# Fish-shaped indoor flying model: product brief

## Who needs it and why
We fly shows and school workshops in sports halls, and we build and mend our own aircraft. We need a radio-controlled aeroplane that the audience sees as a fish, and that can stand still in the air on its propeller.

## What it must do
- Look like a fish from the side at 20 m.
- Fly level at 4 m/s or slower.
- Hover nose-up and climb away: full thrust at least 1.75 times flying weight.
- Answer in pitch, roll and yaw, in the hover and in slow flight. Trained pilots fly it by hand.
- Fly for 4 minutes on one pack, at a mean draw of 40 W.
- Touch a wall or floor nose-first at walking pace and fly on without new parts.

## Limits
- Flying weight: 220 g at most, because people sit close by.
- It travels in one piece, propeller fitted, in a crate of 900 x 680 x 450 mm inside.
- Indoor use only, in dry, still air.

## What it must work with
- Our packs: two-cell lithium polymer, 7.4 V, 450 mAh, 13 A, 62 x 21 x 11 mm, 26 g, with XT30 and JST XH plugs.
- Our 41 MHz transmitters: four channels, with mixing. The motor must stop if the signal is lost.

## Service
- Packs change by hand between acts.
- A motor changes at the hall with one hand tool.

## Volume, cost and making
- 20 aircraft a year.
- Parts and materials: €220 each, without pack and transmitter. Tooling: €300 in all.
- The maker is a small model workshop with one bench worker. It has no moulds, and its paint coats come out heavy.

## Design

## What 220 g and 4 m/s ask for

I design for 195 g, a weight of 1.91 N. Level flight at a lift coefficient of 1 and 3.2 m/s then needs 2 × 1.91 / (1.2 × 3.2²) = 0.31 m² of wing. The crate limits the span, so I take 600 mm and get the area from a long chord.

The load cases are:

- Full thrust: 3.8 N, twice the weight.
- Full control throw, 35° each way: I estimate air moments of 0.035 N·m on each elevon and 0.05 N·m on the rudder, still to be tested.
- A struck propeller: I assume 3 N sideways at the hub, also to be tested.

## Making a fish that flies

| Choice | Taken | Rejected, and why |
|---|---|---|
| Body | One flat 6 mm sheet in fish profile, crossing the wing | A hollow body 60 mm thick: a second skin adds 19 g and edge bands 11 g, making 225 g |
| Wing | Sheet bowed 41 mm between leading edge and hinge | Flat sheet: about 50 times less stiff along the span (4h²/45 against t²/12) |
| Pitch and roll | Two elevons, mixed in the transmitter | A separate tailplane: another surface behind the balance point, and less length for the wing |
| Body joint | Two halves, glued above and below a one-piece wing | A slotted one-piece body: the wing would slide 300 mm through a glued, curved slot, and no tabs could lock it |
| Making | Cut sheet | Moulded foam: even a €2,000 mould adds €100 to each of the first 20 aircraft and breaks the tooling limit |

The fish is 390 mm high with its dorsal fin. Two 70 mm half-ball eyes sit near the front, where their mass helps the balance.

## Why every sheet is 6 mm

The bare elevon decides this. Its torsion constant is 108 × 6³ / 3 = 7,800 mm⁴. With a shear modulus of about 5 MPa, the air load twists the tip back by about 5°. A 3 mm sheet would twist eight times as far and lose the throw.

Three strips stiffen the foam where it is weak:

- A 3 mm bamboo rod lies across the flat front of the wing.
- A 6 × 0.5 mm carbon strip stands on edge between the main and rear wing sheets. It keeps the hinge line straight.
- A 6 × 1.5 mm bamboo strip, 160 mm long, lies in the body seam and ties wing to tail.

The foam is bought in colour. Heavy paint would put mass on the tail and lie under every bond.

## Hanging on the propeller

A 178 mm propeller has a disc of 0.0249 m². At 11,000 rpm and 0.04 N·m the shaft gives 46 W. With 65 % of that in the air, thrust is (30² × 2 × 1.2 × 0.0249)^(1/3) = 3.8 N.

A 2204 outrunner of 2,200 rpm/V drives it directly. It is rated at 0.024 N·m continuous and 0.045 N·m peak. The hover takes 0.02 N·m, so only bursts use the peak. Full thrust draws 10 A, against 12 A for the controller and 13 A for the pack.

The propeller is held by an O-ring over a coned spigot, so a struck blade tips the hub before it bends the shaft. The motor sits on a 44 mm square plywood plate. The wing's bevelled lip and two gussets alone give about 500 mm² of bond, so thrust loads it to only 3.8 / 500 = 0.008 MPa. The 3 N strike, 30 mm ahead of this 44 × 12.8 mm patch, adds at most 6 × 90 / (44 × 12.8²) = 0.075 MPa. The plate leans 2°, along the chord of the wing.

## Moving the surfaces from far forward

Servos beside the surfaces would need only short rods. But moving the two elevon servos back 300 mm shifts the balance 12 × 300 / 195 = 18 mm aft, and the rudder servo adds 12 mm. All three therefore stand near 185 mm behind the mouth and work through carbon tubes.

| | Elevon | Rudder |
|---|---|---|
| Servo arm / lever at hinge | 12 / 15.5 mm | 15 / 21.5 mm |
| Air moment at full throw | 0.035 N·m | 0.05 N·m |
| Asked of the servo there | 0.024 N·m | 0.024 N·m |
| Servo, lasting (a third of 0.08 stall) | 0.027 N·m | 0.027 N·m |
| Largest rod force | 3.1 N | 2.8 N |
| Buckling load, pin to pin | 8.6 N | 4.8 N bare |

The 2 × 1 mm tube has an EI of about 88,000 N·mm². The bare rudder rod would buckle at servo stall, which is 0.08 / 0.015 = 5.3 N with the arm square to the rod, and more at full throw. Two loose guides catch it once it bows. Its longest free span is then 195 mm, good for about 23 N.

The hinges are film tape, with a second piece inside the bevel against peeling. The bevel is 45°, so 35° of throw is free. The elevon roots start 18 mm off the body's face to let the rudder rod pass.

## Pieces at twenty a year

| Piece | Material | Process and what it asks |
|---|---|---|
| Body halves, doubler, rear wing sheet | Foam | Laser; flat outlines. The belly half is also routed for guides and a servo seat |
| Main wing sheet | Foam | Laser, then curved warm over a form, grooved and bevelled; bends about one axis only |
| Elevons, rudder | Foam | Laser, slit and bevelled |
| Eyes | Foam | Turned |
| Gussets | Foam | Sawn from strip |
| Motor plate | Plywood | Laser; nut holes drilled |
| Front spar, tail stiffener | Bamboo | Sawn to length |
| Horns, rod guides | PC | Laser, from 1.5 mm sheet, black for the horns and clear for the guides; horns drilled |
| Rod ends | Stainless spring steel 301 | Bent wire, tumbled |
| Rear spar, pushrods | Carbon fibre | Bought stock, cut |

Motor, servos, controller, receiver, propeller and fasteners are bought.

## Leads on a bare sheet

Controller and receiver sit on the left face close behind the motor, for balance. The pack is on the right face. The controller's leads cross to it through a 12 mm hole that also passes the XT30 socket. That plug is the only switch. Tape holds the leads clear of the servo arm, and the aerial has slack over the rudder hinge.

## Building and mending

1. Glue the doubler to the belly half. Join the wing sheets and spars on the form.
2. Glue the wing to the belly half, then add the stiffener, back half and gussets.
3. Press the blind nuts into the plate, bond it and screw on the motor.
4. Fit servos and guides, thread the rudder rod through, then tape on the surfaces with their horns.
5. Hook in the wire ends and shrink the sleeves with everything at neutral.
6. Add eyes and electronics, test, then fit the propeller and the pack.

The motor screws stand on a 38 mm circle outside the 28 mm bell, so one 1.5 mm key reaches them from the front. The motor leads unplug. The pack peels off hook-and-loop tape.

## Check against the brief

| Target | Verdict |
|---|---|
| Fish at 20 m | To be tested |
| 4 m/s or slower | 3.2 m/s calculated; to be tested |
| Thrust 1.75 × weight | 3.8 / 1.91 = 1.99 calculated; to be tested |
| Control in three axes | 35° throws; to be tested in the air |
| 4 minutes at 40 W | 3.33 Wh × 0.85 / 40 W = 4.2 min; to be tested |
| Nose-first touches | To be tested; the axial shock through the plate into the foam must be worked out first |
| 220 g | 195 g estimated; to be weighed |
| Crate | Met: about 805 × 600 × 390 mm in 900 × 680 × 450 mm |
| Dry, still halls | Met: dry use needs no seals |
| Packs and their plugs | Met: drawn for the 62 × 21 × 11 mm pack, with an XT30 socket; JST XH stays free for charging; 10 A of 13 A |
| Radio, motor stop | Radio met: 41 MHz, four channels used. Motor stop not shown: the receiver's failsafe must be set to throttle off and tested |
| Pack by hand, motor with one tool | Met: hook-and-loop and a plug; one 1.5 mm key, if the spare motor has its bullet plugs on |
| €220, €300 tooling | Not costed, which must be done before release; cut sheet, stock strip and hobby electronics serve it |
| 20 a year, one bench worker | Bench hours still to be added up |

Weak spots that stay open:

- It balances an estimated 179 mm behind the leading edge, while the neutral point at small angles is near 140 mm. It is therefore unstable there and needs a practised pilot. Ballast at the nose would be 195 × 39 / 140 = 54 g and would break the weight limit. Either mass moves forward, or the buyer's pilots agree to fly it so; their answer isn't in yet.
- The elevon tips lose about 5° at full load. Pitch and roll must be calculated with that loss; if they fall short, the elevons need thicker foam.
- An elevon that jams with its servo arm more than 39° off square can bow its rod: stall then gives 0.08 / (0.012 × cos 39°) = 8.6 N. Each elevon rod needs a guide at mid-length, which isn't in the model yet.
- The servos have only about a tenth in hand at full throw, on estimated air moments. If the measured ones are higher, stronger servos must go in.

design.py (build123d, millimetres) builds the pieces and their assembly, and ends with product, the parts list, where each made piece names the folder of its shop programs. Its other words: bodies: what moves as one, the first standing still; joins: how the copies of a body hold; joints: a tree, each at 0 in the pose drawn; loops: pins that close a linkage; cables: drawn only; order: each copy with the way it comes from, and how far; show: about six seconds of the product at work; flexes: a piece that bends as the hinge; slings: cloth or cord fast to two bodies; in_place: wound, tied or threaded where it sits; yearly: how many are made in a year; spec: the ratings, loads, sizes and flows of such a product; drives: what moves each axis; balances: it walks, flies, swims or balances. Part 1 of 2:

FILE: design.py
"""X runs from the back to the belly, y along the span (the right wing is at -y), z from tail to nose.
A station is a distance behind the mouth; a run is a distance along the curved wing sheet."""
from math import asin, atan, cos, degrees, pi, radians, sin, tan

from build123d import *


NOSE = 769.5  # mouth to tail edge
SPAN = 600
FOAM = 6  # every sheet
# Polystyrene foam is stiff enough for bare control surfaces, takes a set when warm, and bonds with epoxy and tape. It is bought in colour, so every bond is on bare foam.
SHEET_GRADE = "extruded polystyrene foam XPS, light Depron type, 20 g/l, 120 g/m2 at 6 mm, self-coloured"
BLOCK_GRADE = "extruded polystyrene foam XPS, board, 30 g/l, self-coloured"
PLAY = 0.2  # of tabs in their slots

# Fish outline: (x, station)
BACK = [(-37, 12), (-58, 23), (-80, 33), (-101, 45), (-121, 61), (-141, 83), (-171, 133), (-180, 160), (-184, 186), (-191, 201), (-217, 232), (-230, 259),
        (-240, 293), (-242, 323), (-233, 344), (-212, 359), (-185, 371), (-166, 383), (-157, 399), (-154, 430), (-152, 461),
        (-146, 486), (-136, 508), (-125, 519), (-113, 523), (-100, 519), (-83, 505)]
TAIL_ROOT = [(-77, 531), (-78, 553), (-82, 576)]
BELLY = [(43, 12), (81, 44), (113, 95), (134, 152), (145, 218), (147, 256), (145, 300), (138, 338), (125, 377), (112, 407),
         (95, 438), (70, 477), (61, 496), (58, 525), (63, 556), (72, 583)]
TAIL_FIN = [(-100, 630), (-109, 663), (-114, 692), (-113, 715), (-101, 736), (-80, 752), (-48, 764), (-10, 769), (32, 768),
            (65, 761), (95, 748), (112, 730), (118, 709), (117, 686), (107, 658), (95, 631)]
RUDDER_STATION, RUDDER_BACK, RUDDER_BELLY = 604, -91, 82
EYE_D, EYE_AT = 70, (-83, 86)  # one on each face

# Wing section: from the nose, rows of (flat length, inside radius, turn toward the belly)
WING_X, WING_STATION, NOSE_SLOPE = -6.5, 1.4, -18
CAMBER = [(62, 250, 11), (7, 620, 22), (30, 450, -6)]
JOINT_LAND, REAR_CHORD = 20, 49  # the flat ahead of the sheet joint, and the rear sheet with its spar
# Wing plan: (run, half span), from the leading edge to the sheet joint
PLAN = [(0, 60), (11, 120), (43, 180), (95, 229), (157, 267), (230, 291), (315, SPAN / 2), (390, 297)]
JOINT_HALF, HINGE_HALF = 283, 267
FRONT_TABS, TAB_ROOT, TAB_TIP, TAB_H = (140, 255), 24, 18, 10  # runs of the tabs that pass through the wing
FRONT_SPAR_D, FRONT_SPAR_L, FRONT_SPAR_RUN = 3, 285, 54  # bamboo rod, bedded in a groove that foaming glue fills
GROOVE_DEPTH = (FOAM + FRONT_SPAR_D) / 2  # from the belly face; the rod lies in the sheet's middle
REAR_SPAR_T = 0.5  # carbon strip on edge between the two sheets, as high as they are thick
STIFFENER_T, STIFFENER_L, STIFFENER_LAP = 1.5, 160, 15  # bamboo strip in the body's seam

# Control surfaces
ELEVON_CHORD, ELEVON_HALF, ELEVON_ROOT, ELEVON_HEEL = 108, 232, 21, 26
HINGE_GAP, HINGE_LAND = 0.6, 0.5  # the gap is set in taping
ROLL = 4
ELEVON_THROW, RUDDER_THROW = 35, 35
TAPE_W, TAPE_L, TAPE_T = 25, 50, 0.1
ELEVON_TAPES = (66, 216)
RUDDER_TAPES = (-65, -5, 58)  # on the left face
BEVEL_TAPE_L, RUDDER_BEVEL_TAPE = 14, 170  # tape lines the rudder's whole vee; the elevons have a piece behind each strip
HORN_T, HORN_H, HORN_LOBE, HORN_HOLE = 1.5, 15.5, 3, 0.9
HORN_SINK = 2.2  # the countersink shortens the hole, so that the wire's bend passes it
HORN_TOE, HORN_HEEL, HORN_TAB_AT, HORN_TAB_L, HORN_TAB_H = 6.5, 29, 19, 20, 5.5  # the tab is glued in a slit
GUIDE_STATIONS, GUIDE_W, GUIDE_H, GUIDE_TAB = (257, 409), 9, 21, 5  # clear guides of the long rudder rod
GUIDE_SLOT_W, GUIDE_SLOT_L, GUIDE_SLOT_AT = 5.5, 14, 11.5  # the rod moves 1 to each side and 6 toward the body

# Pushrods: carbon tube, with a Z-bent spring wire bound on at each end; its place along the rod sets the neutral
ROD_D, ROD_BORE, ROD_SHORT = 2, 1, 7.5  # the rod ends this far short of each pin
WIRE_D, WIRE_R, WIRE_PIN, WIRE_TOE, WIRE_SHANK = 0.8, 1.6, 2, 2.5, 32
ROD_SPLAY = 5  # of a rod to the plane of its arm; the left rod runs a degree less, within the play of its holes
SLEEVE_L, SLEEVE_WALL = 30, 0.25

# Servo, 6 g class: the ears' underside is z = 0, the output is on the z axis
SERVO_L, SERVO_W, SERVO_UP, SERVO_DOWN, SERVO_AXIS = 19, 7.5, 4.5, 11, 4.5
EARS_L, EARS_T, EAR_HOLE, EAR_PITCH = 27, 1.2, 1.6, 23.5
COLLAR_D, COLLAR_H, SPLINE_D = 7, 2.5, 4
ARM_HUB_D, ARM_HUB_H, ARM_T, ARM_TIP, ARM_HOLE, ARM_HOLES = 6, 3, 1.2, 1.6, 1, (9, 12, 15)
ARM_Z = SERVO_UP + COLLAR_H + 0.4 + ARM_HUB_H - ARM_T / 2
SERVO_GRIP = 0.3  # the foam windows are this much narrower than the case
SERVO_LEAD_Z = 3 - SERVO_DOWN
SERVO_MIDDLE = SERVO_AXIS - SERVO_L / 2
ELEVON_SERVO_X, RIGHT_SERVO_STATION, LEFT_SERVO_STATION = 11, 192, 178  # the left servo's arm and linkage lie on the left face
DOUBLER_L, DOUBLER_W = 36, 32  # a second layer of foam round both elevon servos, on the left face
DOUBLER_AT = (ELEVON_SERVO_X + SERVO_MIDDLE, (RIGHT_SERVO_STATION + LEFT_SERVO_STATION) / 2)
SERVO_PITCH = RIGHT_SERVO_STATION - LEFT_SERVO_STATION
LEAD_NOTCH_L, LEAD_NOTCH_W = 6, 4  # ways for their leads
RUDDER_SERVO_X, RUDDER_SERVO_STATION = -23, 181
SEAT_L, SEAT_DEPTH, SEAT_R = 25, 1, 3.5  # the rudder servo lies in a shallow seat, so that a driver reaches its arm's screw over the foam
LEAD_HOLE_D, LEAD_HOLE_AT = 12, (-1, 163)  # passes the battery socket

# Nose
MOTOR_X, THRUST_TILT = 0.5, 2
PLATE, PLATE_T, PLATE_R = 44, 2, 3
PLATE_NOTCH, PLATE_BORE = 4, 9  # notches for the body's lips, and room for the shaft's end
MOUTH_BACK, MOUTH_BELLY = -22, 24  # where the body's outline leaves the plate
GUSSET_W, GUSSET_L, GUSSET_MITRE = 19, 52, 60

# Outrunner 2204 with a four-lug radial mount: the mounting face is z = 0
MOUNT_PCD, MOUNT_HOLE, MOUNT_T, LUG_W, BASE_D, MOUNT_SCREW_L = 38, 2.4, 1.5, 6, 18, 6  # for four M2 screws
M2, M2_HEAD_D, M2_HEAD_H, M2_KEY = 2, 3.8, 2, 1.5  # ISO 4762
NUT_FLANGE_D, NUT_FLANGE_H, NUT_SHANK_D, NUT_SHANK_H, NUT_HOLE = 5, 1.2, 3.2, 1.9, 3  # M2 blind nuts, pressed from behind into drilled holes, where their knurl bites
STATOR_D, STATOR_H, STATOR_Z, TEETH, TUBE_D, TUBE_H = 22, 4, 8, 12, 9, 12  # inside the bell
BELL_D, BELL_Z, BELL_TOP, BELL_WALL, MAGNETS, AIR_GAP = 28, 4, 14.5, 1, 14, 0.25
SHAFT_D, SHAFT_TOP, BEARING_D, BEARING_H = 3, 27, 7, 3  # two 683 bearings in the tube
BEARING_Z = (1.5, TUBE_H - BEARING_H)
SAVER_D, SAVER_H, SAVER_Z, SAVER_SCREW_L = 10, 7, 17.5, 8
SPIGOT_D, SPIGOT_LAND, SPIGOT_TIP, SPIGOT_H = 5.5, 0.8, 3.6, 3  # a short land centres the hub, which tips over the cone when a blade strikes
HUB_D, HUB_H, PROP_D, PROP_PITCH, PROP_ANGLE = 13, 7, 178, 89, 25  # 7 x 3.5 inch
BLADE = [(7, 3), (10, 2.3), (14, 1.8), (17, 1.5), (18, 1.3), (17, 1.1), (14.5, 1), (11, 0.8), (5, 0.5)]  # chord and thickness, root to tip
BLADE_ROOT, BLADE_STEEPEST, CORD_D = 4, 30, 2

# Electrics: (width, length, height) and (x, station)
PAD_T = 1  # each half of the hook-and-loop tape under pack and boards
BATTERY, BATTERY_AT, BATTERY_LEAN, BATTERY_PAD = (21, 62, 11), (-18, 99), -8, (16, 58)
POWER_PLUG, POWER_PLUG_AT, POWER_PLUG_Y, POWER_PLUG_LEAN = (10.2, 29, 5.2), (35, 120), -12, -5  # XT30 pair in red heat-shrink, on edge
POWER_PIN_D, POWER_PITCH, TONGUE_L, SHROUD, POWER_KEY = 2, 5, 6, 0.6, 1.2  # XT30: two round contacts in a shroud, keyed by two bevelled corners
BALANCE_PLUG, BALANCE_PLUG_AT, BALANCE_PLUG_Y = (4.1, 7.5, 9.8), (-15, 58), -22  # JST XH, three ways
CONTROLLER, CONTROLLER_AT, BOARD_PAD = (18, 30, 6), (29, 51), (14, 20)  # on the left face, far forward for the balance
RECEIVER, RECEIVER_AT = (18, 26, 10), (56, 46)  # beside it
PIN_PITCH, PIN, PIN_L, SERVO_PLUG_L, CHANNELS = 2.54, 0.64, 6, 14, 4  # standard servo plugs on square pins
CONTACT_GRIP = 0.04  # of a plug on its pins
PLUG_SPLIT, TAP_PITCH = 4, 2.5  # the red pair parts this far ahead of its middle; pitch of the balance plug
BULLET_D, BULLET_L, BULLET_STATION, BULLET_PITCH = 3.6, 18, 22, 5  # 2 mm bullet plugs in heat-shrink
POWER_D, SIGNAL_D, AERIAL_D = 1.8, 0.9, 0.8  # 20 AWG silicone wire; 28 AWG
# Tapes that hold the leads on the left face, clear of the servo arm: (x, station, lean)
LEAD_TAPE_L, POWER_TAPE_AT = 10, (10, 112, 15)
SERVO_TAPES_AT = ((52, 140, 5), (56, 106, 5))  # each holds all three leads
AERIAL_TAPES_AT = ((84, 160, 0), (44, 555, 0), (45, 725, 0))


def at(x, y, station):
    return Vector(x, y, NOSE - station)


def flat(points):
    """(x, station) as points of a sketch whose origin is the mouth."""
    return [(x, -station) for x, station in points]


# The wing's middle surface as (length, turn) stretches
STRETCHES = [s for length, radius, turn in CAMBER for s in ((length, 0), (radians(abs(turn)) * (radius + FOAM / 2), turn))]
REAR_RUN = sum(length for length, _ in STRETCHES)
JOINT_RUN = REAR_RUN + JOINT_LAND
HINGE_RUN = JOINT_RUN + REAR_CHORD + HINGE_GAP / 2
REAR_SLOPE = NOSE_SLOPE + sum(turn for _, turn in STRETCHES)
REAR_TAB = JOINT_RUN + REAR_CHORD / 2
STIFFENER_RUN = JOINT_RUN - STIFFENER_LAP


def on_wing(run, lift=0):
    """(x, z) from the mouth of the point at that run, lifted from the wing's middle toward the belly."""
    x, z, slope = WING_X, -WING_STATION, radians(NOSE_SLOPE)
    for length, turn in STRETCHES:
        step = min(run, length)
        if turn and step > 0:
            radius, end = length / radians(turn), slope + radians(turn) * step / length
            x, z, slope = x + radius * (cos(slope) - cos(end)), z + radius * (sin(slope) - sin(end)), end
        else:
            x, z = x + step * sin(slope), z - step * cos(slope)
        run -= step
    return x + run * sin(slope) + lift * cos(slope), z - run * cos(slope) + lift * sin(slope)


def camber_edges(lift, start, end):
    """Lines and arcs of the wing section between two runs."""
    edges, run = [], 0
    for length, turn in STRETCHES:
        a, b = on_wing(run or start, lift), on_wing(run + length, lift)
        edges.append(Edge.make_three_point_arc(a, on_wing(run + length / 2, lift), b) if turn else Edge.make_line(a, b))
        run += length
    return [*edges, Edge.make_line(on_wing(run, lift), on_wing(end, lift))]


def wing_plane(run, lift, deflection=0):
    """On the wing at that run: X to the right tip, Y forward, Z toward the back."""
    x, z = on_wing(run, lift)
    slope = radians((REAR_SLOPE if run >= REAR_RUN else NOSE_SLOPE) + deflection)
    return Plane(at(x, 0, -z), x_dir=(0, -1, 0), z_dir=(-cos(slope), 0, -sin(slope)))


def on_plate(across, up=0):
    """(x, z) from the mouth of a point on the motor plate's underside."""
    tilt = radians(THRUST_TILT)
    return MOTOR_X + across * cos(tilt) - up * sin(tilt), across * sin(tilt) + up * cos(tilt)


def run_at_plate(lift):
    """Where the wing's nose flat, carried on, meets the motor plate."""
    x, z = on_wing(0, lift)
    tilt = radians(THRUST_TILT)
    return (z * cos(tilt) - (x - MOTOR_X) * sin(tilt)) / cos(radians(NOSE_SLOPE) - tilt)


BODY_END = RUDDER_STATION - HINGE_GAP / 2
SEAM_RUN = HINGE_RUN + (BODY_END + on_wing(HINGE_RUN, -FOAM / 2)[1]) / cos(radians(REAR_SLOPE))

# Linkages: the holes in the servo arms and in the horns
WIRE_RISE = WIRE_PIN / 2 + WIRE_R * tan(radians(90 - ROD_SPLAY) / 2)
ELEVON_ARM, RUDDER_ARM = ARM_HOLES[1], ARM_HOLES[2]
ARM_ROLL = ROLL * HORN_H / ELEVON_ARM


def rod_rise(run):
    return 2 * WIRE_RISE + run * tan(radians(ROD_SPLAY))


HINGE_STATION = -on_wing(HINGE_RUN, FOAM / 2)[1]
ELEVON_HORN_Y = round(FOAM / 2 + ARM_Z + rod_rise(HINGE_STATION - RIGHT_SERVO_STATION), 1)
RUDDER_HORN_X = round(RUDDER_SERVO_X + ARM_Z + rod_rise(RUDDER_STATION - RUDDER_SERVO_STATION), 1)
GUIDES = [(round(RUDDER_SERVO_X + ARM_Z + rod_rise(s - RUDDER_SERVO_STATION) - WIRE_RISE, 1), s) for s in GUIDE_STATIONS]


def tab(run, grow=0, height=TAB_H):
    """A tapered tab of the belly half, through the wing and into the back half."""
    root, tip, low = TAB_ROOT / 2 + grow, TAB_TIP / 2 + grow, FOAM / 2 - height - grow
    return [on_wing(run + root, FOAM / 2 + 1), on_wing(run - root, FOAM / 2 + 1), on_wing(run - tip, low), on_wing(run + tip, low)]


def make_back_half():
    lift, nose, step = -FOAM / 2, run_at_plate(-FOAM / 2), PLATE_NOTCH - PLATE / 2 - PLAY / 2
    with BuildPart() as half:
        with BuildSketch():
            with BuildLine():
                add(camber_edges(lift, nose, SEAM_RUN))
                Polyline(on_wing(nose, lift), on_plate(step), on_plate(step, PLATE_T), on_plate(MOUTH_BACK, PLATE_T))
                Spline(on_plate(MOUTH_BACK, PLATE_T), *flat(BACK))
                Spline(*flat([BACK[-1], *TAIL_ROOT, (RUDDER_BACK, BODY_END)]))
                Line((RUDDER_BACK, -BODY_END), on_wing(SEAM_RUN, lift))
            make_face()
            for run in FRONT_TABS:
                Polygon(*tab(run, PLAY / 2), align=None, mode=Mode.SUBTRACT)
            front, rear = STIFFENER_RUN - 2 * PLAY, STIFFENER_RUN + STIFFENER_L + 2 * PLAY
            Polygon(on_wing(rear), on_wing(front), on_wing(front, lift - STIFFENER_T), on_wing(rear, lift - STIFFENER_T), align=None, mode=Mode.SUBTRACT)
        extrude(amount=FOAM, dir=(0, 0, 1))
    return half.part


def servo_seat():
    """Plan of the rudder servo's seat: the case's floor and the tips of its ears bear on the rim."""
    with BuildSketch(Plane.XY.offset(FOAM)) as seat:
        with Locations((RUDDER_SERVO_X - SERVO_DOWN - PLAY / 2, SERVO_MIDDLE - RUDDER_SERVO_STATION)):
            RectangleRounded(SEAT_L, EARS_L + PLAY, SEAT_R, align=(Align.MIN, Align.CENTER))
    return seat.sketch


def make_belly_half():
    lift, nose, step = FOAM / 2, run_at_plate(FOAM / 2), PLATE / 2 - PLATE_NOTCH + PLAY / 2
    end = JOINT_RUN + REAR_CHORD + PLAY
    with BuildPart() as half:
        with BuildSketch():
            with BuildLine():
                add(camber_edges(lift, nose, end))
                Polyline(on_wing(nose, lift), on_plate(step), on_plate(step, PLATE_T), on_plate(MOUTH_BELLY, PLATE_T))
                Spline(on_plate(MOUTH_BELLY, PLATE_T), *flat([*BELLY, (RUDDER_BELLY, BODY_END)]))
                Polyline((RUDDER_BELLY, -BODY_END), on_wing(SEAM_RUN, -lift), on_wing(end, -lift), on_wing(end, lift))
            make_face()
            for run in FRONT_TABS:
                Polygon(*tab(run), align=None)
            Polygon(*tab(REAR_TAB, height=FOAM), align=None)  # this one ends under the tail stiffener
            # Windows for the elevon servos, which stand through the sheet, and a notch for the left one's lead
            with Locations(*flat([DOUBLER_AT])):
                with GridLocations(0, SERVO_PITCH, 1, 2):
                    Rectangle(SERVO_L, SERVO_W - SERVO_GRIP, mode=Mode.SUBTRACT)
                with Locations((SERVO_L / 2, SERVO_PITCH / 2)):
                    Rectangle(2 * LEAD_NOTCH_L, LEAD_NOTCH_W, mode=Mode.SUBTRACT)
            with Locations(*flat([LEAD_HOLE_AT])):
                Circle(LEAD_HOLE_D / 2, mode=Mode.SUBTRACT)
            with Locations(*flat(GUIDES)):
                SlotCenterToCenter(GUIDE_TAB, HORN_T, mode=Mode.SUBTRACT)
        extrude(amount=FOAM, dir=(0, 0, 1))
        extrude(servo_seat(), amount=-SEAT_DEPTH, mode=Mode.SUBTRACT)
    return half.part


def make_servo_doubler():
    """Doubles the depth over which the foam grips the elevon servos; their leads leave by the open notches."""
    with BuildPart() as doubler:
        with BuildSketch():
            RectangleRounded(DOUBLER_L, DOUBLER_W, 2)
            with GridLocations(0, SERVO_PITCH, 1, 2):
                Rectangle(SERVO_L, SERVO_W - SERVO_GRIP, mode=Mode.SUBTRACT)
                Rectangle(DOUBLER_L, LEAD_NOTCH_W, align=(Align.MIN, Align.CENTER), mode=Mode.SUBTRACT)
        extrude(amount=FOAM)
    return doubler.part


def leading_edge():
    """One half of the wing's outline ahead of the rear sheet, in the flat: x is the run, y the half span."""
    return Edge.make_spline([Vector(*point) for point in (*PLAN, (JOINT_RUN, JOINT_HALF))])


def wing_pattern():
    """The main sheet in the flat, with the stock for its lip."""
    with BuildSketch() as pattern:
        with BuildLine():
            add(leading_edge())
            mirror(about=Plane.XZ)
            for run, half in (PLAN[0], (JOINT_RUN, JOINT_HALF)):
                Line((run, -half), (run, half))
        make_face()
        Rectangle(PLAY - run_at_plate(FOAM / 2), PLATE, align=(Align.MAX, Align.CENTER))
        with Locations(*[(run, 0) for run in FRONT_TABS]):
            Rectangle(TAB_ROOT, FOAM + PLAY, mode=Mode.SUBTRACT)
    return pattern.sketch


def make_main_wing():
    """The cambered sheet from the leading edge to the rear spar, built about the mouth in the aeroplane's directions."""
    edge = leading_edge()
    outline = [edge @ 0 - (edge % 0) * edge.length / 40, *(edge @ (k / 40) for k in range(41)), edge @ 1 + (edge % 1) * edge.length / 40]

    def rail(lift, side):
        points = [Vector(x, side * point.Y, z) for point in outline for x, z in [on_wing(point.X, lift)]]
        return Edge.make_spline(points, parameters=list(range(len(points))))

    with BuildPart() as wing:
        with BuildSketch(Plane.XZ):
            with BuildLine():
                for side in (-1, 1):
                    add(camber_edges(side * FOAM / 2, 0, JOINT_RUN))
                for run in (0, JOINT_RUN):
                    Line(on_wing(run, -FOAM / 2), on_wing(run, FOAM / 2))
            make_face()
        extrude(amount=SPAN / 2 + 10, both=True)
        for side, keep in ((1, Keep.TOP), (-1, Keep.BOTTOM)):  # the edge stands square to the sheet
            split(bisect_by=Face.make_surface_from_curves(rail(-FOAM, side), rail(FOAM, side)), keep=keep)
        with BuildSketch(Plane.XZ):  # slots for the belly half's tabs
            for run in FRONT_TABS:
                front, rear = run - TAB_ROOT / 2, run + TAB_ROOT / 2
                Polygon(on_wing(rear, FOAM), on_wing(front, FOAM), on_wing(front, -FOAM), on_wing(rear, -FOAM), align=None)
        extrude(amount=(FOAM + PLAY) / 2, both=True, mode=Mode.SUBTRACT)
        belly_face = wing_plane(FRONT_SPAR_RUN, FOAM / 2)
        with BuildSketch(Plane(belly_face.origin - at(0, 0, 0), belly_face.x_dir, belly_face.z_dir)):  # groove for the front spar
            SlotCenterToCenter(FRONT_SPAR_L, FRONT_SPAR_D)
        extrude(amount=GROOVE_DEPTH, mode=Mode.SUBTRACT)
        with BuildSketch(Plane.XZ):  # a lip, bevelled so that the motor plate is bonded to the wing over its whole width
            belly, back = FOAM / 2, -FOAM / 2
            Polygon(on_wing(0, belly), on_wing(run_at_plate(belly), belly), on_wing(run_at_plate(back), back), on_wing(0, back), align=None)
        extrude(amount=PLATE / 2, both=True)
    return wing.part


def make_rear_wing():
    """The flat sheet that carries the elevons: the belly face is z = 0, the main sheet ends at y = 0."""
    with BuildPart() as wing:
        with BuildSketch():
            Polygon((JOINT_HALF, -REAR_SPAR_T), (-JOINT_HALF, -REAR_SPAR_T), (-HINGE_HALF, -REAR_CHORD), (HINGE_HALF, -REAR_CHORD), align=None)
            with Locations((0, JOINT_RUN - REAR_TAB)):
                Rectangle(FOAM + PLAY, TAB_ROOT, mode=Mode.SUBTRACT)
        extrude(amount=FOAM)
    return wing.part


def hinge_bevel():
    """Section of what the bevel takes off a hinge edge; the tape's face is z = 0 and the hinge line the x axis."""
    edge, depth = -HINGE_GAP / 2, FOAM - HINGE_LAND
    with BuildSketch(Plane.YZ) as section:
        Polygon((edge + HINGE_LAND, 0), (edge + HINGE_LAND, FOAM + 1), (edge - depth - 1, FOAM + 1), align=None)
    return section.sketch


def make_right_elevon():
    with BuildPart() as elevon:
        with BuildSketch():
            Polygon((ELEVON_ROOT, -HINGE_GAP / 2), (ELEVON_HEEL, -ELEVON_CHORD), (ELEVON_HALF, -ELEVON_CHORD), (HINGE_HALF, -HINGE_GAP / 2), align=None)
            with Locations((ELEVON_HORN_Y, -HORN_TAB_AT)):
                SlotCenterToCenter(HORN_TAB_L, HORN_T, rotation=90, mode=Mode.SUBTRACT)
        extrude(amount=FOAM)
        extrude(hinge_bevel(), amount=HINGE_HALF + 1, mode=Mode.SUBTRACT)
    return elevon.part


def make_left_elevon():
    with BuildPart() as elevon:
        add(mirror(make_right_elevon(), Plane.YZ, mode=Mode.PRIVATE))
    return elevon.part


def make_rudder():
    front = [(RUDDER_BACK, -HINGE_GAP / 2), (RUDDER_BELLY, -HINGE_GAP / 2)]
    with BuildPart() as rudder:
        with BuildSketch():
            with BuildLine():
                Spline(front[0], *[(x, RUDDER_STATION - s) for x, s in TAIL_FIN], front[1])
                Line(*front)
            make_face()
            with Locations((RUDDER_HORN_X, -HORN_TAB_AT)):
                SlotCenterToCenter(HORN_TAB_L, HORN_T, rotation=90, mode=Mode.SUBTRACT)
        extrude(amount=FOAM, dir=(0, 0, 1))
        extrude(hinge_bevel(), amount=HINGE_HALF, both=True, mode=Mode.SUBTRACT)
    return rudder.part


def make_eye():
    with BuildPart() as eye:
        with BuildSketch(Plane.XZ):
            Circle(EYE_D / 2)
            Rectangle(EYE_D, EYE_D, align=Align.MIN, mode=Mode.INTERSECT)
        revolve(axis=Axis.Z)
    return eye.part


GUSSET_BEVEL = THRUST_TILT - NOSE_SLOPE


def make_right_gusset():
    """A foam wedge: x out from the body, y forward, z up from the middle of its thickness; its front end is bevelled to the plate."""
    with BuildPart() as gusset:
        with BuildSketch():
            Polygon((0, FOAM), (0, -GUSSET_L), (GUSSET_W, GUSSET_W * tan(radians(GUSSET_MITRE)) - GUSSET_L), (GUSSET_W, FOAM), align=None)
        extrude(amount=FOAM / 2, both=True)
        split(bisect_by=Plane.XZ.rotated((GUSSET_BEVEL, 0, 0)), keep=Keep.TOP)
    return gusset.part


def make_left_gusset():
    with BuildPart() as gusset:
        add(mirror(make_right_gusset(), Plane.YZ, mode=Mode.PRIVATE))
    return gusset.part


def make_motor_plate():
    with BuildPart() as plate:
        with BuildSketch():
            RectangleRounded(PLATE, PLATE, PLATE_R)
            Circle(PLATE_BORE / 2, mode=Mode.SUBTRACT)
            with PolarLocations(MOUNT_PCD / 2, 4, 45):  # blind nuts for the motor's radial mount
                Circle(NUT_HOLE / 2, mode=Mode.SUBTRACT)
            with GridLocations(PLATE, 0, 2, 1):  # notches that take the body's lips
                Rectangle(2 * PLATE_NOTCH, FOAM + PLAY, mode=Mode.SUBTRACT)
        extrude(amount=PLATE_T)
    return plate.part


def make_front_spar():
    with BuildPart() as spar:
        with BuildSketch(Plane.YZ):
            Circle(FRONT_SPAR_D / 2)
        extrude(amount=FRONT_SPAR_L / 2, both=True)
    return spar.part


def make_rear_spar():
    with BuildPart() as spar:
        Box(2 * JOINT_HALF, REAR_SPAR_T, FOAM)
    return spar.part


def make_tail_stiffener():
    with BuildPart() as strip:
        Box(FOAM, STIFFENER_L, STIFFENER_T)
    return strip.part


def make_horn():
    """x runs aft from the hinge line, y up from the foam; the hole lies over the hinge."""
    with BuildPart() as horn:
        with BuildSketch():
            with BuildLine():
                lobe = CenterArc((0, HORN_H), HORN_LOBE, 65, 150)
                Polyline(lobe @ 1, (HORN_TOE, 0), (HORN_HEEL, 0), (HORN_HEEL, 2), lobe @ 0)
            make_face()
            with Locations((HORN_TAB_AT, 0)):
                Rectangle(HORN_TAB_L, HORN_TAB_H, align=(Align.CENTER, Align.MAX))
        extrude(amount=HORN_T / 2, both=True)
        with Locations((0, HORN_H, HORN_T / 2)):
            CounterSinkHole(HORN_HOLE / 2, HORN_SINK / 2, counter_sink_angle=90)
    return horn.part


def make_rod_guide():
    """y is up from the foam; the slot lets the rod follow the arc of the servo arm."""
    with BuildPart() as guide:
        with BuildSketch():
            Rectangle(GUIDE_W, GUIDE_H - GUIDE_W / 2, align=(Align.CENTER, Align.MIN))
            with Locations((0, GUIDE_H - GUIDE_W / 2)):
                Circle(GUIDE_W / 2)
            Rectangle(GUIDE_TAB, HORN_TAB_H, align=(Align.CENTER, Align.MAX))
            with Locations((0, GUIDE_SLOT_AT)):
                SlotOverall(GUIDE_SLOT_L, GUIDE_SLOT_W, rotation=90, mode=Mode.SUBTRACT)
        extrude(amount=HORN_T / 2, both=True)
    return guide.part


def make_rod_end():
    """A Z-bend: the pin lies on the y axis, the shank leaves toward +x."""
    with BuildPart() as end:
        with BuildLine() as path:
            toe = Line((-WIRE_R - WIRE_TOE, -WIRE_PIN / 2 - WIRE_R), (-WIRE_R, -WIRE_PIN / 2 - WIRE_R))
            heel = JernArc(toe @ 1, toe % 1, WIRE_R, 90)
            pin = Line(heel @ 1, (0, WIRE_PIN / 2))
            knee = JernArc(pin @ 1, pin % 1, WIRE_R, ROD_SPLAY - 90)
            PolarLine(knee @ 1, WIRE_SHANK, ROD_SPLAY)
        with BuildSketch(Plane(toe @ 0, z_dir=toe % 0)):
            Circle(WIRE_D / 2)
        sweep(path=path.line)
    return end.part


def make_pushrod(length):
    with BuildPart() as rod:
        with BuildSketch(Plane.YZ):
            Circle(ROD_D / 2)
            Circle(ROD_BORE / 2, mode=Mode.SUBTRACT)
        extrude(amount=length / 2, both=True)
    return rod.part


BESIDE = (ROD_D + WIRE_D) / 2


def make_sleeve():
    """Heat-shrink, drawn down on the wire (on the x axis) and the rod beside it."""
    with BuildPart() as sleeve:
        for wall, mode in ((SLEEVE_WALL, Mode.ADD), (0, Mode.SUBTRACT)):
            small, large = WIRE_D / 2 + wall, ROD_D / 2 + wall
            rise = (large - small) / BESIDE
            reach = (1 - rise ** 2) ** 0.5
            with BuildSketch(Plane.YZ):
                with BuildLine():
                    low = ThreePointArc((-small * reach, -small * rise), (0, -small), (small * reach, -small * rise))
                    high = ThreePointArc((large * reach, BESIDE - large * rise), (0, BESIDE + large), (-large * reach, BESIDE - large * rise))
                    Line(low @ 1, high @ 0)
                    Line(high @ 1, low @ 0)
                make_face()
            extrude(amount=SLEEVE_L / 2, both=True, mode=mode)
    return sleeve.part


def make_tape(fold=0):
    """A hinge strip under z = 0, folded at the x axis as far as its surface is deflected."""
    aft, down = Vector(-cos(radians(fold)), -sin(radians(fold))) * TAPE_L / 2, Vector(0, -TAPE_T)
    with BuildPart() as tape:
        with BuildSketch(Plane.YZ):
            Polygon((TAPE_L / 2, 0), (0, 0), aft, aft + down, down, (TAPE_L / 2, -TAPE_T), align=None)
        extrude(amount=TAPE_W / 2, both=True)
    return tape.part


def make_bevel_tape(length, fold=0):
    """Lines the hinge's vee: the fixed edge, the gap and the bevel. With it, no load peels the hinge."""
    edge, depth = HINGE_GAP / 2, FOAM - HINGE_LAND
    moving = [Vector(point).rotate(Axis.Z, fold) for point in ((-edge, 0), (-edge, HINGE_LAND), (-edge - depth, FOAM))]
    with BuildPart() as tape:
        with BuildSketch(Plane.YZ):
            with BuildLine():
                Polyline((edge, FOAM), (edge, 0), *moving)
                offset(amount=TAPE_T, side=Side.RIGHT)
            make_face()
        extrude(amount=length / 2, both=True)
    return tape.part


def make_lead_tape(wires, d):
    """Stuck down on both sides of the wires, which run along y."""
    half = [(wires * d / 2, d), (wires * d / 2 + d, 0), (TAPE_W / 2, 0)]
    line = [*[(-x, z) for x, z in reversed(half)], *half]
    with BuildPart() as tape:
        with BuildSketch(Plane.XZ):
            Polygon(*line, *[(x, z + TAPE_T) for x, z in reversed(line)], align=None)
        extrude(amount=LEAD_TAPE_L / 2, both=True)
    return tape.part


def make_servo_case():
    with BuildPart() as case:
        with BuildSketch(Plane.XY.offset(-SERVO_DOWN)):
            with Locations((SERVO_MIDDLE, 0)):
                RectangleRounded(SERVO_L, SERVO_W, 0.5)
        extrude(amount=SERVO_DOWN + SERVO_UP)
        for z in (2 - SERVO_DOWN, EARS_T + 1):  # seams of floor and lid
            with BuildSketch(Plane.XY.offset(z)):
                with Locations((SERVO_MIDDLE, 0)):
                    Rectangle(SERVO_L + 1, SERVO_W + 1)
                    Rectangle(SERVO_L - 0.4, SERVO_W - 0.4, mode=Mode.SUBTRACT)
            extrude(amount=0.2, mode=Mode.SUBTRACT)
        with BuildSketch():
            with Locations((SERVO_MIDDLE, 0)):
                RectangleRounded(EARS_L, SERVO_W, 0.8)
                with GridLocations(EAR_PITCH, 0, 2, 1):
                    Circle(EAR_HOLE / 2, mode=Mode.SUBTRACT)
        extrude(amount=EARS_T)
        with BuildSketch(Plane.XY.offset(SERVO_UP)):  # covers of the last two gears
            Circle(COLLAR_D / 2)
            with Locations((-COLLAR_D * 0.6, 0)):
                Circle(SPLINE_D / 2)
        extrude(amount=COLLAR_H)
        with Locations((0, 0, SERVO_UP + COLLAR_H)):
            Hole(SPLINE_D / 2 + 0.05, SERVO_UP)
    return case.part


def make_servo_output():
    """Output shaft with the arm screwed on its spline."""
    top, foot = ARM_Z + ARM_T / 2, COLLAR_H + 0.05
    with BuildPart() as output:
        with BuildSketch(Plane.XY.offset(foot)):
            Circle(SPLINE_D / 2)
        extrude(amount=top - foot)
        with BuildSketch(Plane.XY.offset(top)):
            Circle(ARM_HUB_D / 2)
        extrude(amount=-ARM_HUB_H)
        with BuildSketch(Plane.XY.offset(top)):
            Polygon((0, -ARM_HUB_D * 0.4), (ARM_HOLES[-1], -ARM_TIP), (ARM_HOLES[-1], ARM_TIP), (0, ARM_HUB_D * 0.4), align=None)
            with Locations((ARM_HOLES[-1], 0)):
                Circle(ARM_TIP)
            with Locations(*[(r, 0) for r in ARM_HOLES]):
                Circle(ARM_HOLE / 2, mode=Mode.SUBTRACT)
        extrude(amount=-ARM_T)
        with Locations((0, 0, top + 0.4)):  # head of the arm's screw
            Cylinder(1.6, 0.8)
            Box(2, 0.4, 0.8, mode=Mode.SUBTRACT)
            Box(0.4, 2, 0.8, mode=Mode.SUBTRACT)
    return output.part


def make_motor_base():
    with BuildPart() as base:
        with BuildSketch():
            Circle(BASE_D / 2)
            for angle in (45, -45):
                SlotCenterToCenter(MOUNT_PCD, LUG_W, rotation=angle)
            with PolarLocations(MOUNT_PCD / 2, 4, 45):
                Circle(MOUNT_HOLE / 2, mode=Mode.SUBTRACT)
        extrude(amount=MOUNT_T)
        Cylinder(TUBE_D / 2, TUBE_H, align=(Align.CENTER, Align.CENTER, Align.MIN))
        Hole(BEARING_D / 2 - 0.6)
        with Locations((0, 0, TUBE_H)):
            Hole(BEARING_D / 2, BEARING_H)
        Cylinder(BEARING_D / 2, BEARING_Z[0] + BEARING_H, align=(Align.CENTER, Align.CENTER, Align.MIN), mode=Mode.SUBTRACT)
    return base.part


def make_motor_stator():
    with BuildPart() as stator:
        with Locations((0, 0, STATOR_Z)):
            Cylinder(STATOR_D / 2, STATOR_H)  # laminations
            Cylinder(STATOR_D / 2 - 1, STATOR_H + 4)  # coils
            Cylinder(TUBE_D / 2, STATOR_H + 4, mode=Mode.SUBTRACT)
            with PolarLocations(STATOR_D * 0.42, TEETH):
                Box(STATOR_D * 0.3, 0.9, STATOR_H + 4, mode=Mode.SUBTRACT)
    return stator.part


def make_motor_bell():
    inside = BELL_D / 2 - BELL_WALL
    with BuildPart() as bell:
        with BuildSketch(Plane.XZ):
            Polygon((0, 0), (SHAFT_D / 2, 0), (SHAFT_D / 2, TUBE_H), (SHAFT_D / 2 + 0.6, TUBE_H), (SHAFT_D / 2 + 0.6, BELL_TOP - 1.5),
                    (inside, BELL_TOP - 1.5), (inside, BELL_Z), (BELL_D / 2, BELL_Z), (BELL_D / 2, BELL_TOP - 1.5), (inside - 1, BELL_TOP),
                    (TUBE_D / 2, BELL_TOP), (TUBE_D / 2 - 1, SAVER_Z), (SHAFT_D / 2, SAVER_Z), (SHAFT_D / 2, SHAFT_TOP - 0.3),
                    (SHAFT_D / 2 - 0.3, SHAFT_TOP), (0, SHAFT_TOP), align=None)
        revolve(axis=Axis.Z)
        with BuildSketch(Plane.XY.offset(STATOR_Z)):  # magnets
            Circle(inside)
            Circle(STATOR_D / 2 + AIR_GAP, mode=Mode.SUBTRACT)
            with PolarLocations(inside, MAGNETS):
                Rectangle(6, 1.2, mode=Mode.SUBTRACT)
        extrude(amount=STATOR_H / 2 + 0.5, both=True)
        with Locations((0, 0, BELL_TOP)):  # air holes
            with PolarLocations(8.3, 6):
                Hole(2.5, 2)
        with Locations((0, 0, BEARING_Z[0] - 0.3)):  # the clip that retains the shaft
            Cylinder(SHAFT_D / 2 + 0.8, 0.6)
    return bell.part


def make_motor_bearing():
    with BuildPart() as bearing:
        with BuildSketch():
            Circle(BEARING_D / 2)
            Circle(SHAFT_D / 2, mode=Mode.SUBTRACT)
        extrude(amount=BEARING_H)
        for z in (0, BEARING_H):  # shields
            with BuildSketch(Plane.XY.offset(z)):
                Circle(BEARING_D / 2 - 0.6)
                Circle(SHAFT_D / 2 + 0.6, mode=Mode.SUBTRACT)
            extrude(amount=0.2, both=True, mode=Mode.SUBTRACT)
    return bearing.part


def make_prop_saver():
    with BuildPart() as saver:
        with BuildSketch(Plane.XZ):
            Polygon((0, 0), (SAVER_D / 2, 0), (SAVER_D / 2, SAVER_H), (SPIGOT_D / 2, SAVER_H), (SPIGOT_D / 2, SAVER_H + SPIGOT_LAND),
                    (SPIGOT_TIP / 2, SAVER_H + SPIGOT_H), (0, SAVER_H + SPIGOT_H), align=None)
        revolve(axis=Axis.Z)
        Hole(SHAFT_D / 2 + 0.01)
        with Locations(Location((0, 0, SAVER_H / 2), (90, 0, 0))):
            Cylinder(M2 / 2, SAVER_D + 1, mode=Mode.SUBTRACT)
    return saver.part


def make_propeller():
    """Right-handed; the back of the hub is z = 0."""
    with BuildPart() as blade:
        for k, (chord, thickness) in enumerate(BLADE):
            radius = BLADE_ROOT + (PROP_D / 2 - BLADE_ROOT) * k / (len(BLADE) - 1)
            pitch = min(degrees(atan(PROP_PITCH / (2 * pi * radius))), BLADE_STEEPEST)
            with BuildSketch(Plane.YZ.offset(radius)):
                with BuildLine(Rot(0, 0, pitch)):
                    for crown in (0.8, -0.2):
                        Spline((-chord / 2, -thickness / 4), (chord / 8, crown * thickness), (chord / 2, -thickness / 4))
                make_face()
        loft()
    with BuildPart() as propeller:
        Cylinder(HUB_D / 2, HUB_H, rotation=(0, 0, 90), align=(Align.CENTER, Align.CENTER, Align.MIN))
        with Locations((0, 0, HUB_H / 2)):
            with PolarLocations(0, 2):
                add(blade.part)
        Hole(SPIGOT_D / 2 + 0.02)
    return propeller.part


def make_saver_band():
    """The O-ring, hooked under both screws and stretched over the hub; z = 0 is the screws' axis."""
    out, under, over = SHAFT_D / 2 + SAVER_SCREW_L - CORD_D, (M2 + CORD_D) / 2 - 0.1, SAVER_H / 2 + HUB_H + CORD_D / 2 - 0.1
    strand = [(under, out, -under), (HUB_D / 4, HUB_D / 2, over), (HUB_D / 4, -HUB_D / 2, over), (under, -out, -under)]
    with BuildPart() as band:
        with BuildLine() as path:
            FilletPolyline(*strand, *[(-x, -y, z) for x, y, z in strand], radius=under, close=True)
        with BuildSketch(Plane(path.line @ 0, z_dir=path.line % 0)):
            Circle(CORD_D / 2)
        sweep(path=path.line)
    return band.part


def make_screw(length):
    with BuildPart() as screw:
        Cylinder(M2_HEAD_D / 2, M2_HEAD_H, align=(Align.CENTER, Align.CENTER, Align.MIN))
        fillet(screw.edges().group_by(Axis.Z)[-1], 0.4)
        Cylinder(M2 / 2, length, align=(Align.CENTER, Align.CENTER, Align.MAX))
        with BuildSketch(Plane.XY.offset(M2_HEAD_H)):
            RegularPolygon(M2_KEY / 2, 6, major_radius=False)
        extrude(amount=-M2_HEAD_H / 2, mode=Mode.SUBTRACT)
    return screw.part


def make_blind_nut():
    """The flange bears on z = 0; the knurled shank points to +z."""
    with BuildPart() as nut:
        Cylinder(NUT_SHANK_D / 2, NUT_SHANK_H, align=(Align.CENTER, Align.CENTER, Align.MIN))
        chamfer(nut.edges().group_by(Axis.Z)[-1], 0.3)
        Cylinder(NUT_FLANGE_D / 2, NUT_FLANGE_H, align=(Align.CENTER, Align.CENTER, Align.MAX))
        Hole(M2 / 2)
    return nut.part


def make_pad(size):
    with BuildPart() as pad:
        with BuildSketch():
            RectangleRounded(*size, 2)
        extrude(amount=PAD_T)
    return pad.part


def make_battery():
    width, length, height = BATTERY
    with BuildPart() as pack:
        for cell in (1, 3):  # two pouch cells under one sleeve
            with Locations((0, 0, height * cell / 4)):
                Box(width, length, height / 2)
        fillet(pack.edges(), 2)
    return pack.part


def keyed_section(inset):
    """Section of the XT30 pair, that far inside its skin."""
    width, _, height = POWER_PLUG
    with BuildSketch(Plane.XZ) as section:
        Rectangle(width - 2 * inset, height - 2 * inset)
        chamfer(section.vertices().group_by(Axis.X)[-1], POWER_KEY - inset / 2)
    return section.sketch


def make_battery_plug():
    """The battery's half of the XT30 pair, with the two contact sleeves; its tongue points to -y."""
    with BuildPart() as plug:
        extrude(keyed_section(0), amount=PLUG_SPLIT - POWER_PLUG[1] / 2)
        extrude(keyed_section(SHROUD + PLAY / 4), amount=TONGUE_L)
        with BuildSketch(Plane.XZ):
            with GridLocations(POWER_PITCH, 0, 2, 1):
                Circle((POWER_PIN_D - CONTACT_GRIP) / 2)
        extrude(amount=TONGUE_L, mode=Mode.SUBTRACT)
    return plug.part


def make_controller_socket():
    """The controller's half, with the two pins in its shroud."""
    with BuildPart() as socket:
        extrude(keyed_section(0), amount=POWER_PLUG[1] / 2 + PLUG_SPLIT)
        extrude(keyed_section(SHROUD), amount=TONGUE_L + PLAY, mode=Mode.SUBTRACT)
        with BuildSketch(Plane.XZ.offset(1)):
            with GridLocations(POWER_PITCH, 0, 2, 1):
                Circle(POWER_PIN_D / 2)
        extrude(amount=TONGUE_L)
    return socket.part


def make_balance_plug():
    width, length, height = BALANCE_PLUG
    with BuildPart() as plug:
        Box(width, length, height)
        with Locations(*[(0, length / 2, k * TAP_PITCH) for k in (-1, 0, 1)]):
            Box(1.2, 8, 1.2, mode=Mode.SUBTRACT)
        with Locations(*[(width / 2, 0, k * TAP_PITCH) for k in (-1, 1)]):  # key ribs
            Box(1.4, length - 2, 0.8)
    return plug.part


def make_speed_controller():
    """A sleeved board: the transistors and the capacitor stand out under the sleeve."""
    width, length, height = CONTROLLER
    with BuildPart() as controller:
        Box(width, length, height - 2, align=(Align.CENTER, Align.CENTER, Align.MIN))
        fillet(controller.edges().filter_by(Axis.Y), 1)
        with Locations((0, 6, height - 2)):
            with GridLocations(5.2, 7, 3, 2):
                Box(4, 5, 2)
        with Locations(Location((0, 4 - length / 2, height - 2), (0, 90, 0))):
            Cylinder(2.5, 11)
    return controller.part


def pin_places():
    """Three pins a channel, at the receiver's aft end."""
    return [((k - (CHANNELS - 1) / 2) * PIN_PITCH, RECEIVER[2] / 2) for k in range(CHANNELS)]


def make_receiver():
    width, length, height = RECEIVER
    with BuildPart() as receiver:
        Box(width, length, height, align=(Align.CENTER, Align.CENTER, Align.MIN))
        fillet(receiver.edges().filter_by(Axis.Y), 1)
        with BuildSketch(Plane.XY.offset(height)):  # plug-in crystal
            with Locations((0, length / 2 - 6)):
                SlotOverall(11, 4.5)
        extrude(amount=3)
        with BuildSketch(Plane.XZ.offset(length / 2)):
            with Locations(*pin_places()):
                with GridLocations(0, PIN_PITCH, 1, 3):
                    Rectangle(PIN, PIN)
        extrude(amount=PIN_L)
    return receiver.part


def make_servo_plug():
    """Three ways at 2.54 mm, keyed by two bevelled corners; its mouth is y = 0."""
    with BuildPart() as plug:
        Box(PIN_PITCH - 0.1, SERVO_PLUG_L, 3 * PIN_PITCH, align=(Align.CENTER, Align.MAX, Align.CENTER))
        chamfer(plug.edges().filter_by(Axis.Y).group_by(Axis.X)[-1], 0.5)
        with BuildSketch(Plane.XZ):
            with GridLocations(0, PIN_PITCH, 1, 3):
                Rectangle(PIN - CONTACT_GRIP, PIN - CONTACT_GRIP)
        extrude(amount=PIN_L + 1, mode=Mode.SUBTRACT)
    return plug.part


def make_bullet_plug():
    with BuildPart() as plug:
        with BuildSketch(Plane.XZ):
            Circle(BULLET_D / 2)
        extrude(amount=BULLET_L / 2, both=True)
        chamfer(plug.edges().filter_by(GeomType.CIRCLE), 0.8)
    return plug.part


# Places
def on_right(x, station, lean=0):
    """On the body's right face: y forward, z out."""
    return Plane.XZ.shift_origin(at(x, 0, station)).location * Location((0, 0, FOAM / 2), (0, 0, lean))


def on_left(x, station, lean=0):
    return Plane(at(x, FOAM / 2, station), x_dir=(-1, 0, 0), z_dir=(0, 1, 0)).location * Rot(0, 0, lean)


def in_body(station):
    """The left face is z = 0."""
    return Plane(at(0, FOAM / 2, station), x_dir=(1, 0, 0), z_dir=(0, -1, 0)).location


PLATE_AT = Location(at(MOTOR_X, 0, 0), (0, -THRUST_TILT, 0))
MOTOR_AT = PLATE_AT * Pos(0, 0, PLATE_T)
SAVER_AT = MOTOR_AT * Location((0, 0, SAVER_Z), (0, 0, PROP_ANGLE))
MOUNT_HOLES = [Pos(place.position) for place in PolarLocations(MOUNT_PCD / 2, 4, 45)]
FRONT_SPAR_AT = wing_plane(FRONT_SPAR_RUN, 0).location
JOINT_AT = wing_plane(JOINT_RUN, FOAM / 2).location
HINGE_AT = wing_plane(HINGE_RUN, FOAM / 2).location
RIGHT_ELEVON_AT = wing_plane(HINGE_RUN, FOAM / 2, ROLL).location
LEFT_ELEVON_AT = wing_plane(HINGE_RUN, FOAM / 2, -ROLL).location
RUDDER_AT = in_body(RUDDER_STATION)
GUSSET_AT = wing_plane(0, FOAM).location * Pos(0, -run_at_plate(FOAM))
BATTERY_PLACE = on_right(*BATTERY_AT, BATTERY_LEAN)
POWER_PLUG_PLACE = on_right(*POWER_PLUG_AT, POWER_PLUG_LEAN) * Location((0, PLUG_SPLIT, -POWER_PLUG_Y - FOAM / 2), (0, 90, 0))
BALANCE_PLUG_PLACE = on_right(*BALANCE_PLUG_AT) * Location((0, 0, -BALANCE_PLUG_Y - FOAM / 2), (90, 0, 0))
CONTROLLER_PLACE, RECEIVER_PLACE = on_left(*CONTROLLER_AT), on_left(*RECEIVER_AT)
ON_PADS = Pos(0, 0, 2 * PAD_T)
SERVO_PLUGS = [RECEIVER_PLACE * ON_PADS * Pos(x, -RECEIVER[1] / 2, z) for x, z in pin_places()]
BULLETS = [on_left(CONTROLLER_AT[0] + k * BULLET_PITCH, BULLET_STATION) * ON_PADS * Pos(0, 0, BULLET_D / 2) for k in (-1, 0, 1)]

# Right elevon, left elevon, rudder
SERVOS = [on_right(ELEVON_SERVO_X, RIGHT_SERVO_STATION),
          on_left(ELEVON_SERVO_X, LEFT_SERVO_STATION, 180) * Pos(0, 0, FOAM),
          Plane(at(RUDDER_SERVO_X, SEAT_DEPTH - (FOAM + SERVO_W) / 2, RUDDER_SERVO_STATION), x_dir=(0, 0, 1), z_dir=(1, 0, 0)).location]
ARMS = [servo * Rot(0, 0, angle) for servo, angle in zip(SERVOS, (REAR_SLOPE + ARM_ROLL, ARM_ROLL - REAR_SLOPE, 90))]
HORNS = [RIGHT_ELEVON_AT * Plane((ELEVON_HORN_Y, 0, 0), x_dir=(0, -1, 0), z_dir=(1, 0, 0)).location,
         LEFT_ELEVON_AT * Plane((-ELEVON_HORN_Y, 0, 0), x_dir=(0, -1, 0), z_dir=(1, 0, 0)).location,
         RUDDER_AT * Plane((RUDDER_HORN_X, 0, FOAM), x_dir=(0, -1, 0), z_dir=(-1, 0, 0)).location]
ARM_PINS = [(arm * Pos(hole, 0, ARM_Z)).position for arm, hole in zip(ARMS, (ELEVON_ARM, ELEVON_ARM, RUDDER_ARM))]
HORN_PINS = [(horn * Pos(0, HORN_H)).position for horn in HORNS]
PIN_AXES = [Plane(servo).z_dir for servo in SERVOS]


def linkage(arm_pin, horn_pin, axis, roll):
    """Length and place of a pushrod, and the places of its two wire ends and its two sleeves."""
    chord = horn_pin - arm_pin
    slant = -degrees(asin(2 * WIRE_RISE * cos(radians(ROD_SPLAY)) / chord.length))  # the two pins lie on opposite sides of the rod
    middle = Plane((arm_pin + horn_pin) / 2, x_dir=chord, z_dir=chord.cross(axis)).location
    line, length = middle * Rot(0, 0, slant) * Rot(roll, 0, 0), round(chord.length - 2 * ROD_SHORT)
    ends = [middle * Rot(0, 0, turn) * Location((-chord.length / 2, 0, 0), (0, 0, slant - ROD_SPLAY)) for turn in (0, 180)]
    sleeves = [line * Pos(side * (length - SLEEVE_L) / 2, 0) for side in (-1, 1)]
    return length, line * Pos(0, 0, BESIDE), ends, sleeves


ROD_LENGTHS, RODS, ROD_ENDS, SLEEVES = zip(*map(linkage, ARM_PINS, HORN_PINS, PIN_AXES, (0, 180, 180)))

if __name__ == "__main__":
    eye, horn, guide, rod_end, sleeve = make_eye(), make_horn(), make_rod_guide(), make_rod_end(), make_sleeve()
    case, output, bearing = make_servo_case(), make_servo_output(), make_motor_bearing()
    right_tape, left_tape, rudder_tape = make_tape(ROLL), make_tape(-ROLL), make_tape()
    right_lining, left_lining = make_bevel_tape(TAPE_W, ROLL), make_bevel_tape(TAPE_W, -ROLL)
    ribbon_tape, aerial_tape = make_lead_tape(3 * len(SERVOS), SIGNAL_D), make_lead_tape(1, AERIAL_D)
    mount_screw, saver_screw, nut = make_screw(MOUNT_SCREW_L), make_screw(SAVER_SCREW_L), make_blind_nut()
    battery_pad, board_pad, servo_plug, bullet = make_pad(BATTERY_PAD), make_pad(BOARD_PAD), make_servo_plug(), make_bullet_plug()
    assembly = Compound(children=[
        in_body(0) * make_belly_half(),  # Belly half-1
        in_body(0) * make_back_half(),  # Back half-1
        in_body(DOUBLER_AT[1]) * Pos(DOUBLER_AT[0], 0, -FOAM) * make_servo_doubler(),  # Servo doubler-1
        Pos(at(0, 0, 0)) * make_main_wing(),  # Main wing-1
        JOINT_AT * make_rear_wing(),  # Rear wing-1
        FRONT_SPAR_AT * make_front_spar(),  # Front spar-1
        JOINT_AT * Pos(0, -REAR_SPAR_T / 2, FOAM / 2) * make_rear_spar(),  # Rear spar-1
        JOINT_AT * Pos(0, STIFFENER_LAP - STIFFENER_L / 2, FOAM + STIFFENER_T / 2) * make_tail_stiffener(),  # Tail stiffener-1
        RIGHT_ELEVON_AT * make_right_elevon(),  # Right elevon-1
        LEFT_ELEVON_AT * make_left_elevon(),  # Left elevon-1
        RUDDER_AT * make_rudder(),  # Rudder-1
        *[HINGE_AT * Pos(y, 0) * right_tape for y in ELEVON_TAPES],  # Right hinge tape
        *[HINGE_AT * Pos(-y, 0) * left_tape for y in ELEVON_TAPES],  # Left hinge tape
        *[RUDDER_AT * Pos(x, 0) * rudder_tape for x in RUDDER_TAPES],  # Rudder hinge tape
        *[HINGE_AT * Pos(y, 0) * right_lining for y in ELEVON_TAPES],  # Right bevel tape
        *[HINGE_AT * Pos(-y, 0) * left_lining for y in ELEVON_TAPES],  # Left bevel tape
        RUDDER_AT * Pos((RUDDER_BACK + RUDDER_BELLY) / 2, 0) * make_bevel_tape(RUDDER_BEVEL_TAPE),  # Rudder bevel tape-1
        *[place * eye for place in (on_right(*EYE_AT), on_left(*EYE_AT))],  # Eye

        GUSSET_AT * Pos(FOAM / 2, 0) * make_right_gusset(),  # Right gusset-1
        GUSSET_AT * Pos(-FOAM / 2, 0) * make_left_gusset(),  # Left gusset-1
        PLATE_AT * make_motor_plate(),  # Motor plate-1
        MOTOR_AT * make_motor_base(),  # Motor base-1
        MOTOR_AT * make_motor_stator(),  # Motor stator-1
        MOTOR_AT * make_motor_bell(),  # Motor bell-1
        *[MOTOR_AT * Pos(0, 0, z) * bearing for z in BEARING_Z],  # Motor bearing
        *[MOTOR_AT * hole * Pos(0, 0, MOUNT_T) * mount_screw for hole in MOUNT_HOLES],  # Motor screw
        *[PLATE_AT * hole * nut for hole in MOUNT_HOLES],  # Blind nut
        SAVER_AT * make_prop_saver(),  # Prop saver-1
        *[SAVER_AT * Location((0, 0, SAVER_H / 2), (turn, 0, 0)) * Pos(0, 0, SHAFT_D / 2 + SAVER_SCREW_L) * saver_screw for turn in (90, -90)],  # Saver screw
        SAVER_AT * Pos(0, 0, SAVER_H) * make_propeller(),  # Propeller-1
        SAVER_AT * Pos(0, 0, SAVER_H / 2) * make_saver_band(),  # Saver band-1
        *[place * case for place in SERVOS],  # Servo case
        *[place * output for place in ARMS],  # Servo output
        *[place * horn for place in HORNS],  # Horn
        RODS[0] * make_pushrod(ROD_LENGTHS[0]),  # Right pushrod-1
        RODS[1] * make_pushrod(ROD_LENGTHS[1]),  # Left pushrod-1
        RODS[2] * make_pushrod(ROD_LENGTHS[2]),  # Rudder pushrod-1
        *[place * rod_end for pair in ROD_ENDS for place in pair],  # Rod end
        *[place * sleeve for pair in SLEEVES[:2] for place in pair],  # Elevon rod sleeve
        *[place * sleeve for place in SLEEVES[2]],  # Rudder rod sleeve
        *[on_right(*place) * Rot(90, 0, 0) * guide for place in GUIDES],  # Rod guide
        BATTERY_PLACE * battery_pad,  # Battery hook tape-1
        BATTERY_PLACE * Pos(0, 0, PAD_T) * battery_pad,  # Battery loop tape-1
        BATTERY_PLACE * ON_PADS * make_battery(),  # Battery-1
        POWER_PLUG_PLACE * make_battery_plug(),  # Battery plug-1
        POWER_PLUG_PLACE * make_controller_socket(),  # Controller socket-1
        BALANCE_PLUG_PLACE * make_balance_plug(),  # Balance plug-1
        *[place * board_pad for place in (CONTROLLER_PLACE, RECEIVER_PLACE)],  # Hook tape
        *[place * Pos(0, 0, PAD_T) * board_pad for place in (CONTROLLER_PLACE, RECEIVER_PLACE)],  # Loop tape
        CONTROLLER_PLACE * ON_PADS * make_speed_controller(),  # Speed controller-1
        RECEIVER_PLACE * ON_PADS * make_receiver(),  # Receiver-1
        *[place * servo_plug for place in SERVO_PLUGS],  # Servo plug
        *[place * bullet for place in BULLETS],  # Bullet plug
        on_left(*POWER_TAPE_AT) * make_lead_tape(2, POWER_D),  # Power lead tape-1
        *[on_left(*place) * ribbon_tape for place in SERVO_TAPES_AT],  # Servo lead tape
        *[on_left(*place) * aerial_tape for place in AERIAL_TAPES_AT],  # Aerial tape
    ])


def copies(name, count):
    return [f"{name}-{k + 1}" for k in range(count)]


def made(folder, material, finish, **more):
    return {"folder": folder, "material": material, "finish": finish, **more}


def foam(folder, finish, grade=SHEET_GRADE):
    return made(folder, "foam", finish, grade=grade)


def bought(name, material, finish, grams, **more):
    return {"bought": name, "material": material, "finish": finish, "grams": grams, **more}


def way(place, direction):
    """A direction of a placed piece, in the aeroplane's frame."""
    return (place * Pos(*direction)).position - place.position


def put(names, direction, travel):
    return {"put": names, "from": direction, "travel": travel}


def port(place, point, heading, step):
    """Where a lead leaves or enters a placed piece, its heading, and the step from one of its wires to the next."""
    return (place * Pos(*point)).position, way(place, heading), way(place, step)


def taped(place, d, sense=1, aside=0):
    """The two ports of a lead tape, passed forward (1) or aft (-1), so many wires off its middle."""
    return [port(on_left(*place), (aside * d, end * sense * LEAD_TAPE_L / 2, d / 2), (0, sense, 0), (d, 0, 0)) for end in (-1, 1)]


def lead(d, finishes, *points):
    """Wires side by side from one port to another, smoothly through the ports and (x, y, station) points between them."""
    spots = [point[0] if isinstance(point[0], Vector) else at(*point) for point in points]
    headings, steps = [], []
    for k, point in enumerate(points):
        if isinstance(point[0], Vector):
            heading, step = point[1].normalized(), point[2]
        else:
            heading = ((spots[k] - spots[k - 1]).normalized() + (spots[k + 1] - spots[k]).normalized()).normalized()
            step = (steps[-1] - heading * steps[-1].dot(heading)).normalized() * d
        headings.append(heading)
        steps.append(-step if steps and step.dot(steps[-1]) < 0 else step)
    return [{"d": d, "finish": finish,
             "through": [["rudder" if spot.Z < NOSE - RUDDER_STATION else "airframe", spot + step * (k - (len(finishes) - 1) / 2), heading]
                         for spot, heading, step in zip(spots, headings, steps)]}
            for k, finish in enumerate(finishes)]


PAIR, PHASES, RIBBON = ("black rubber", "#a83a28 rubber"), ("black rubber",) * 3, ("#4a2c1c plastic", "#a83a28 plastic", "#c8702a plastic")
FORE, AFT, POLES = (0, 1, 0), (0, -1, 0), (-POWER_PITCH, 0, 0)  # XT30, both halves: minus (black) on the bevelled side, plus (red) on the square one
PACK_AT, ESC_AT = BATTERY_PLACE * ON_PADS, CONTROLLER_PLACE * ON_PADS
SERVO_EXITS = [port(servo, (SERVO_AXIS, 0, SERVO_LEAD_Z), (1, 0, 0), (0, SIGNAL_D, 0)) for servo in SERVOS]
PLUG_ENTRIES = [port(plug, (0, -SERVO_PLUG_L, 0), FORE, (0, 0, PIN_PITCH)) for plug in SERVO_PLUGS]
RIBBON_WAYS = [[spot for place in SERVO_TAPES_AT for spot in taped(place, SIGNAL_D, aside=aside)] for aside in (-3, 0, 3)]
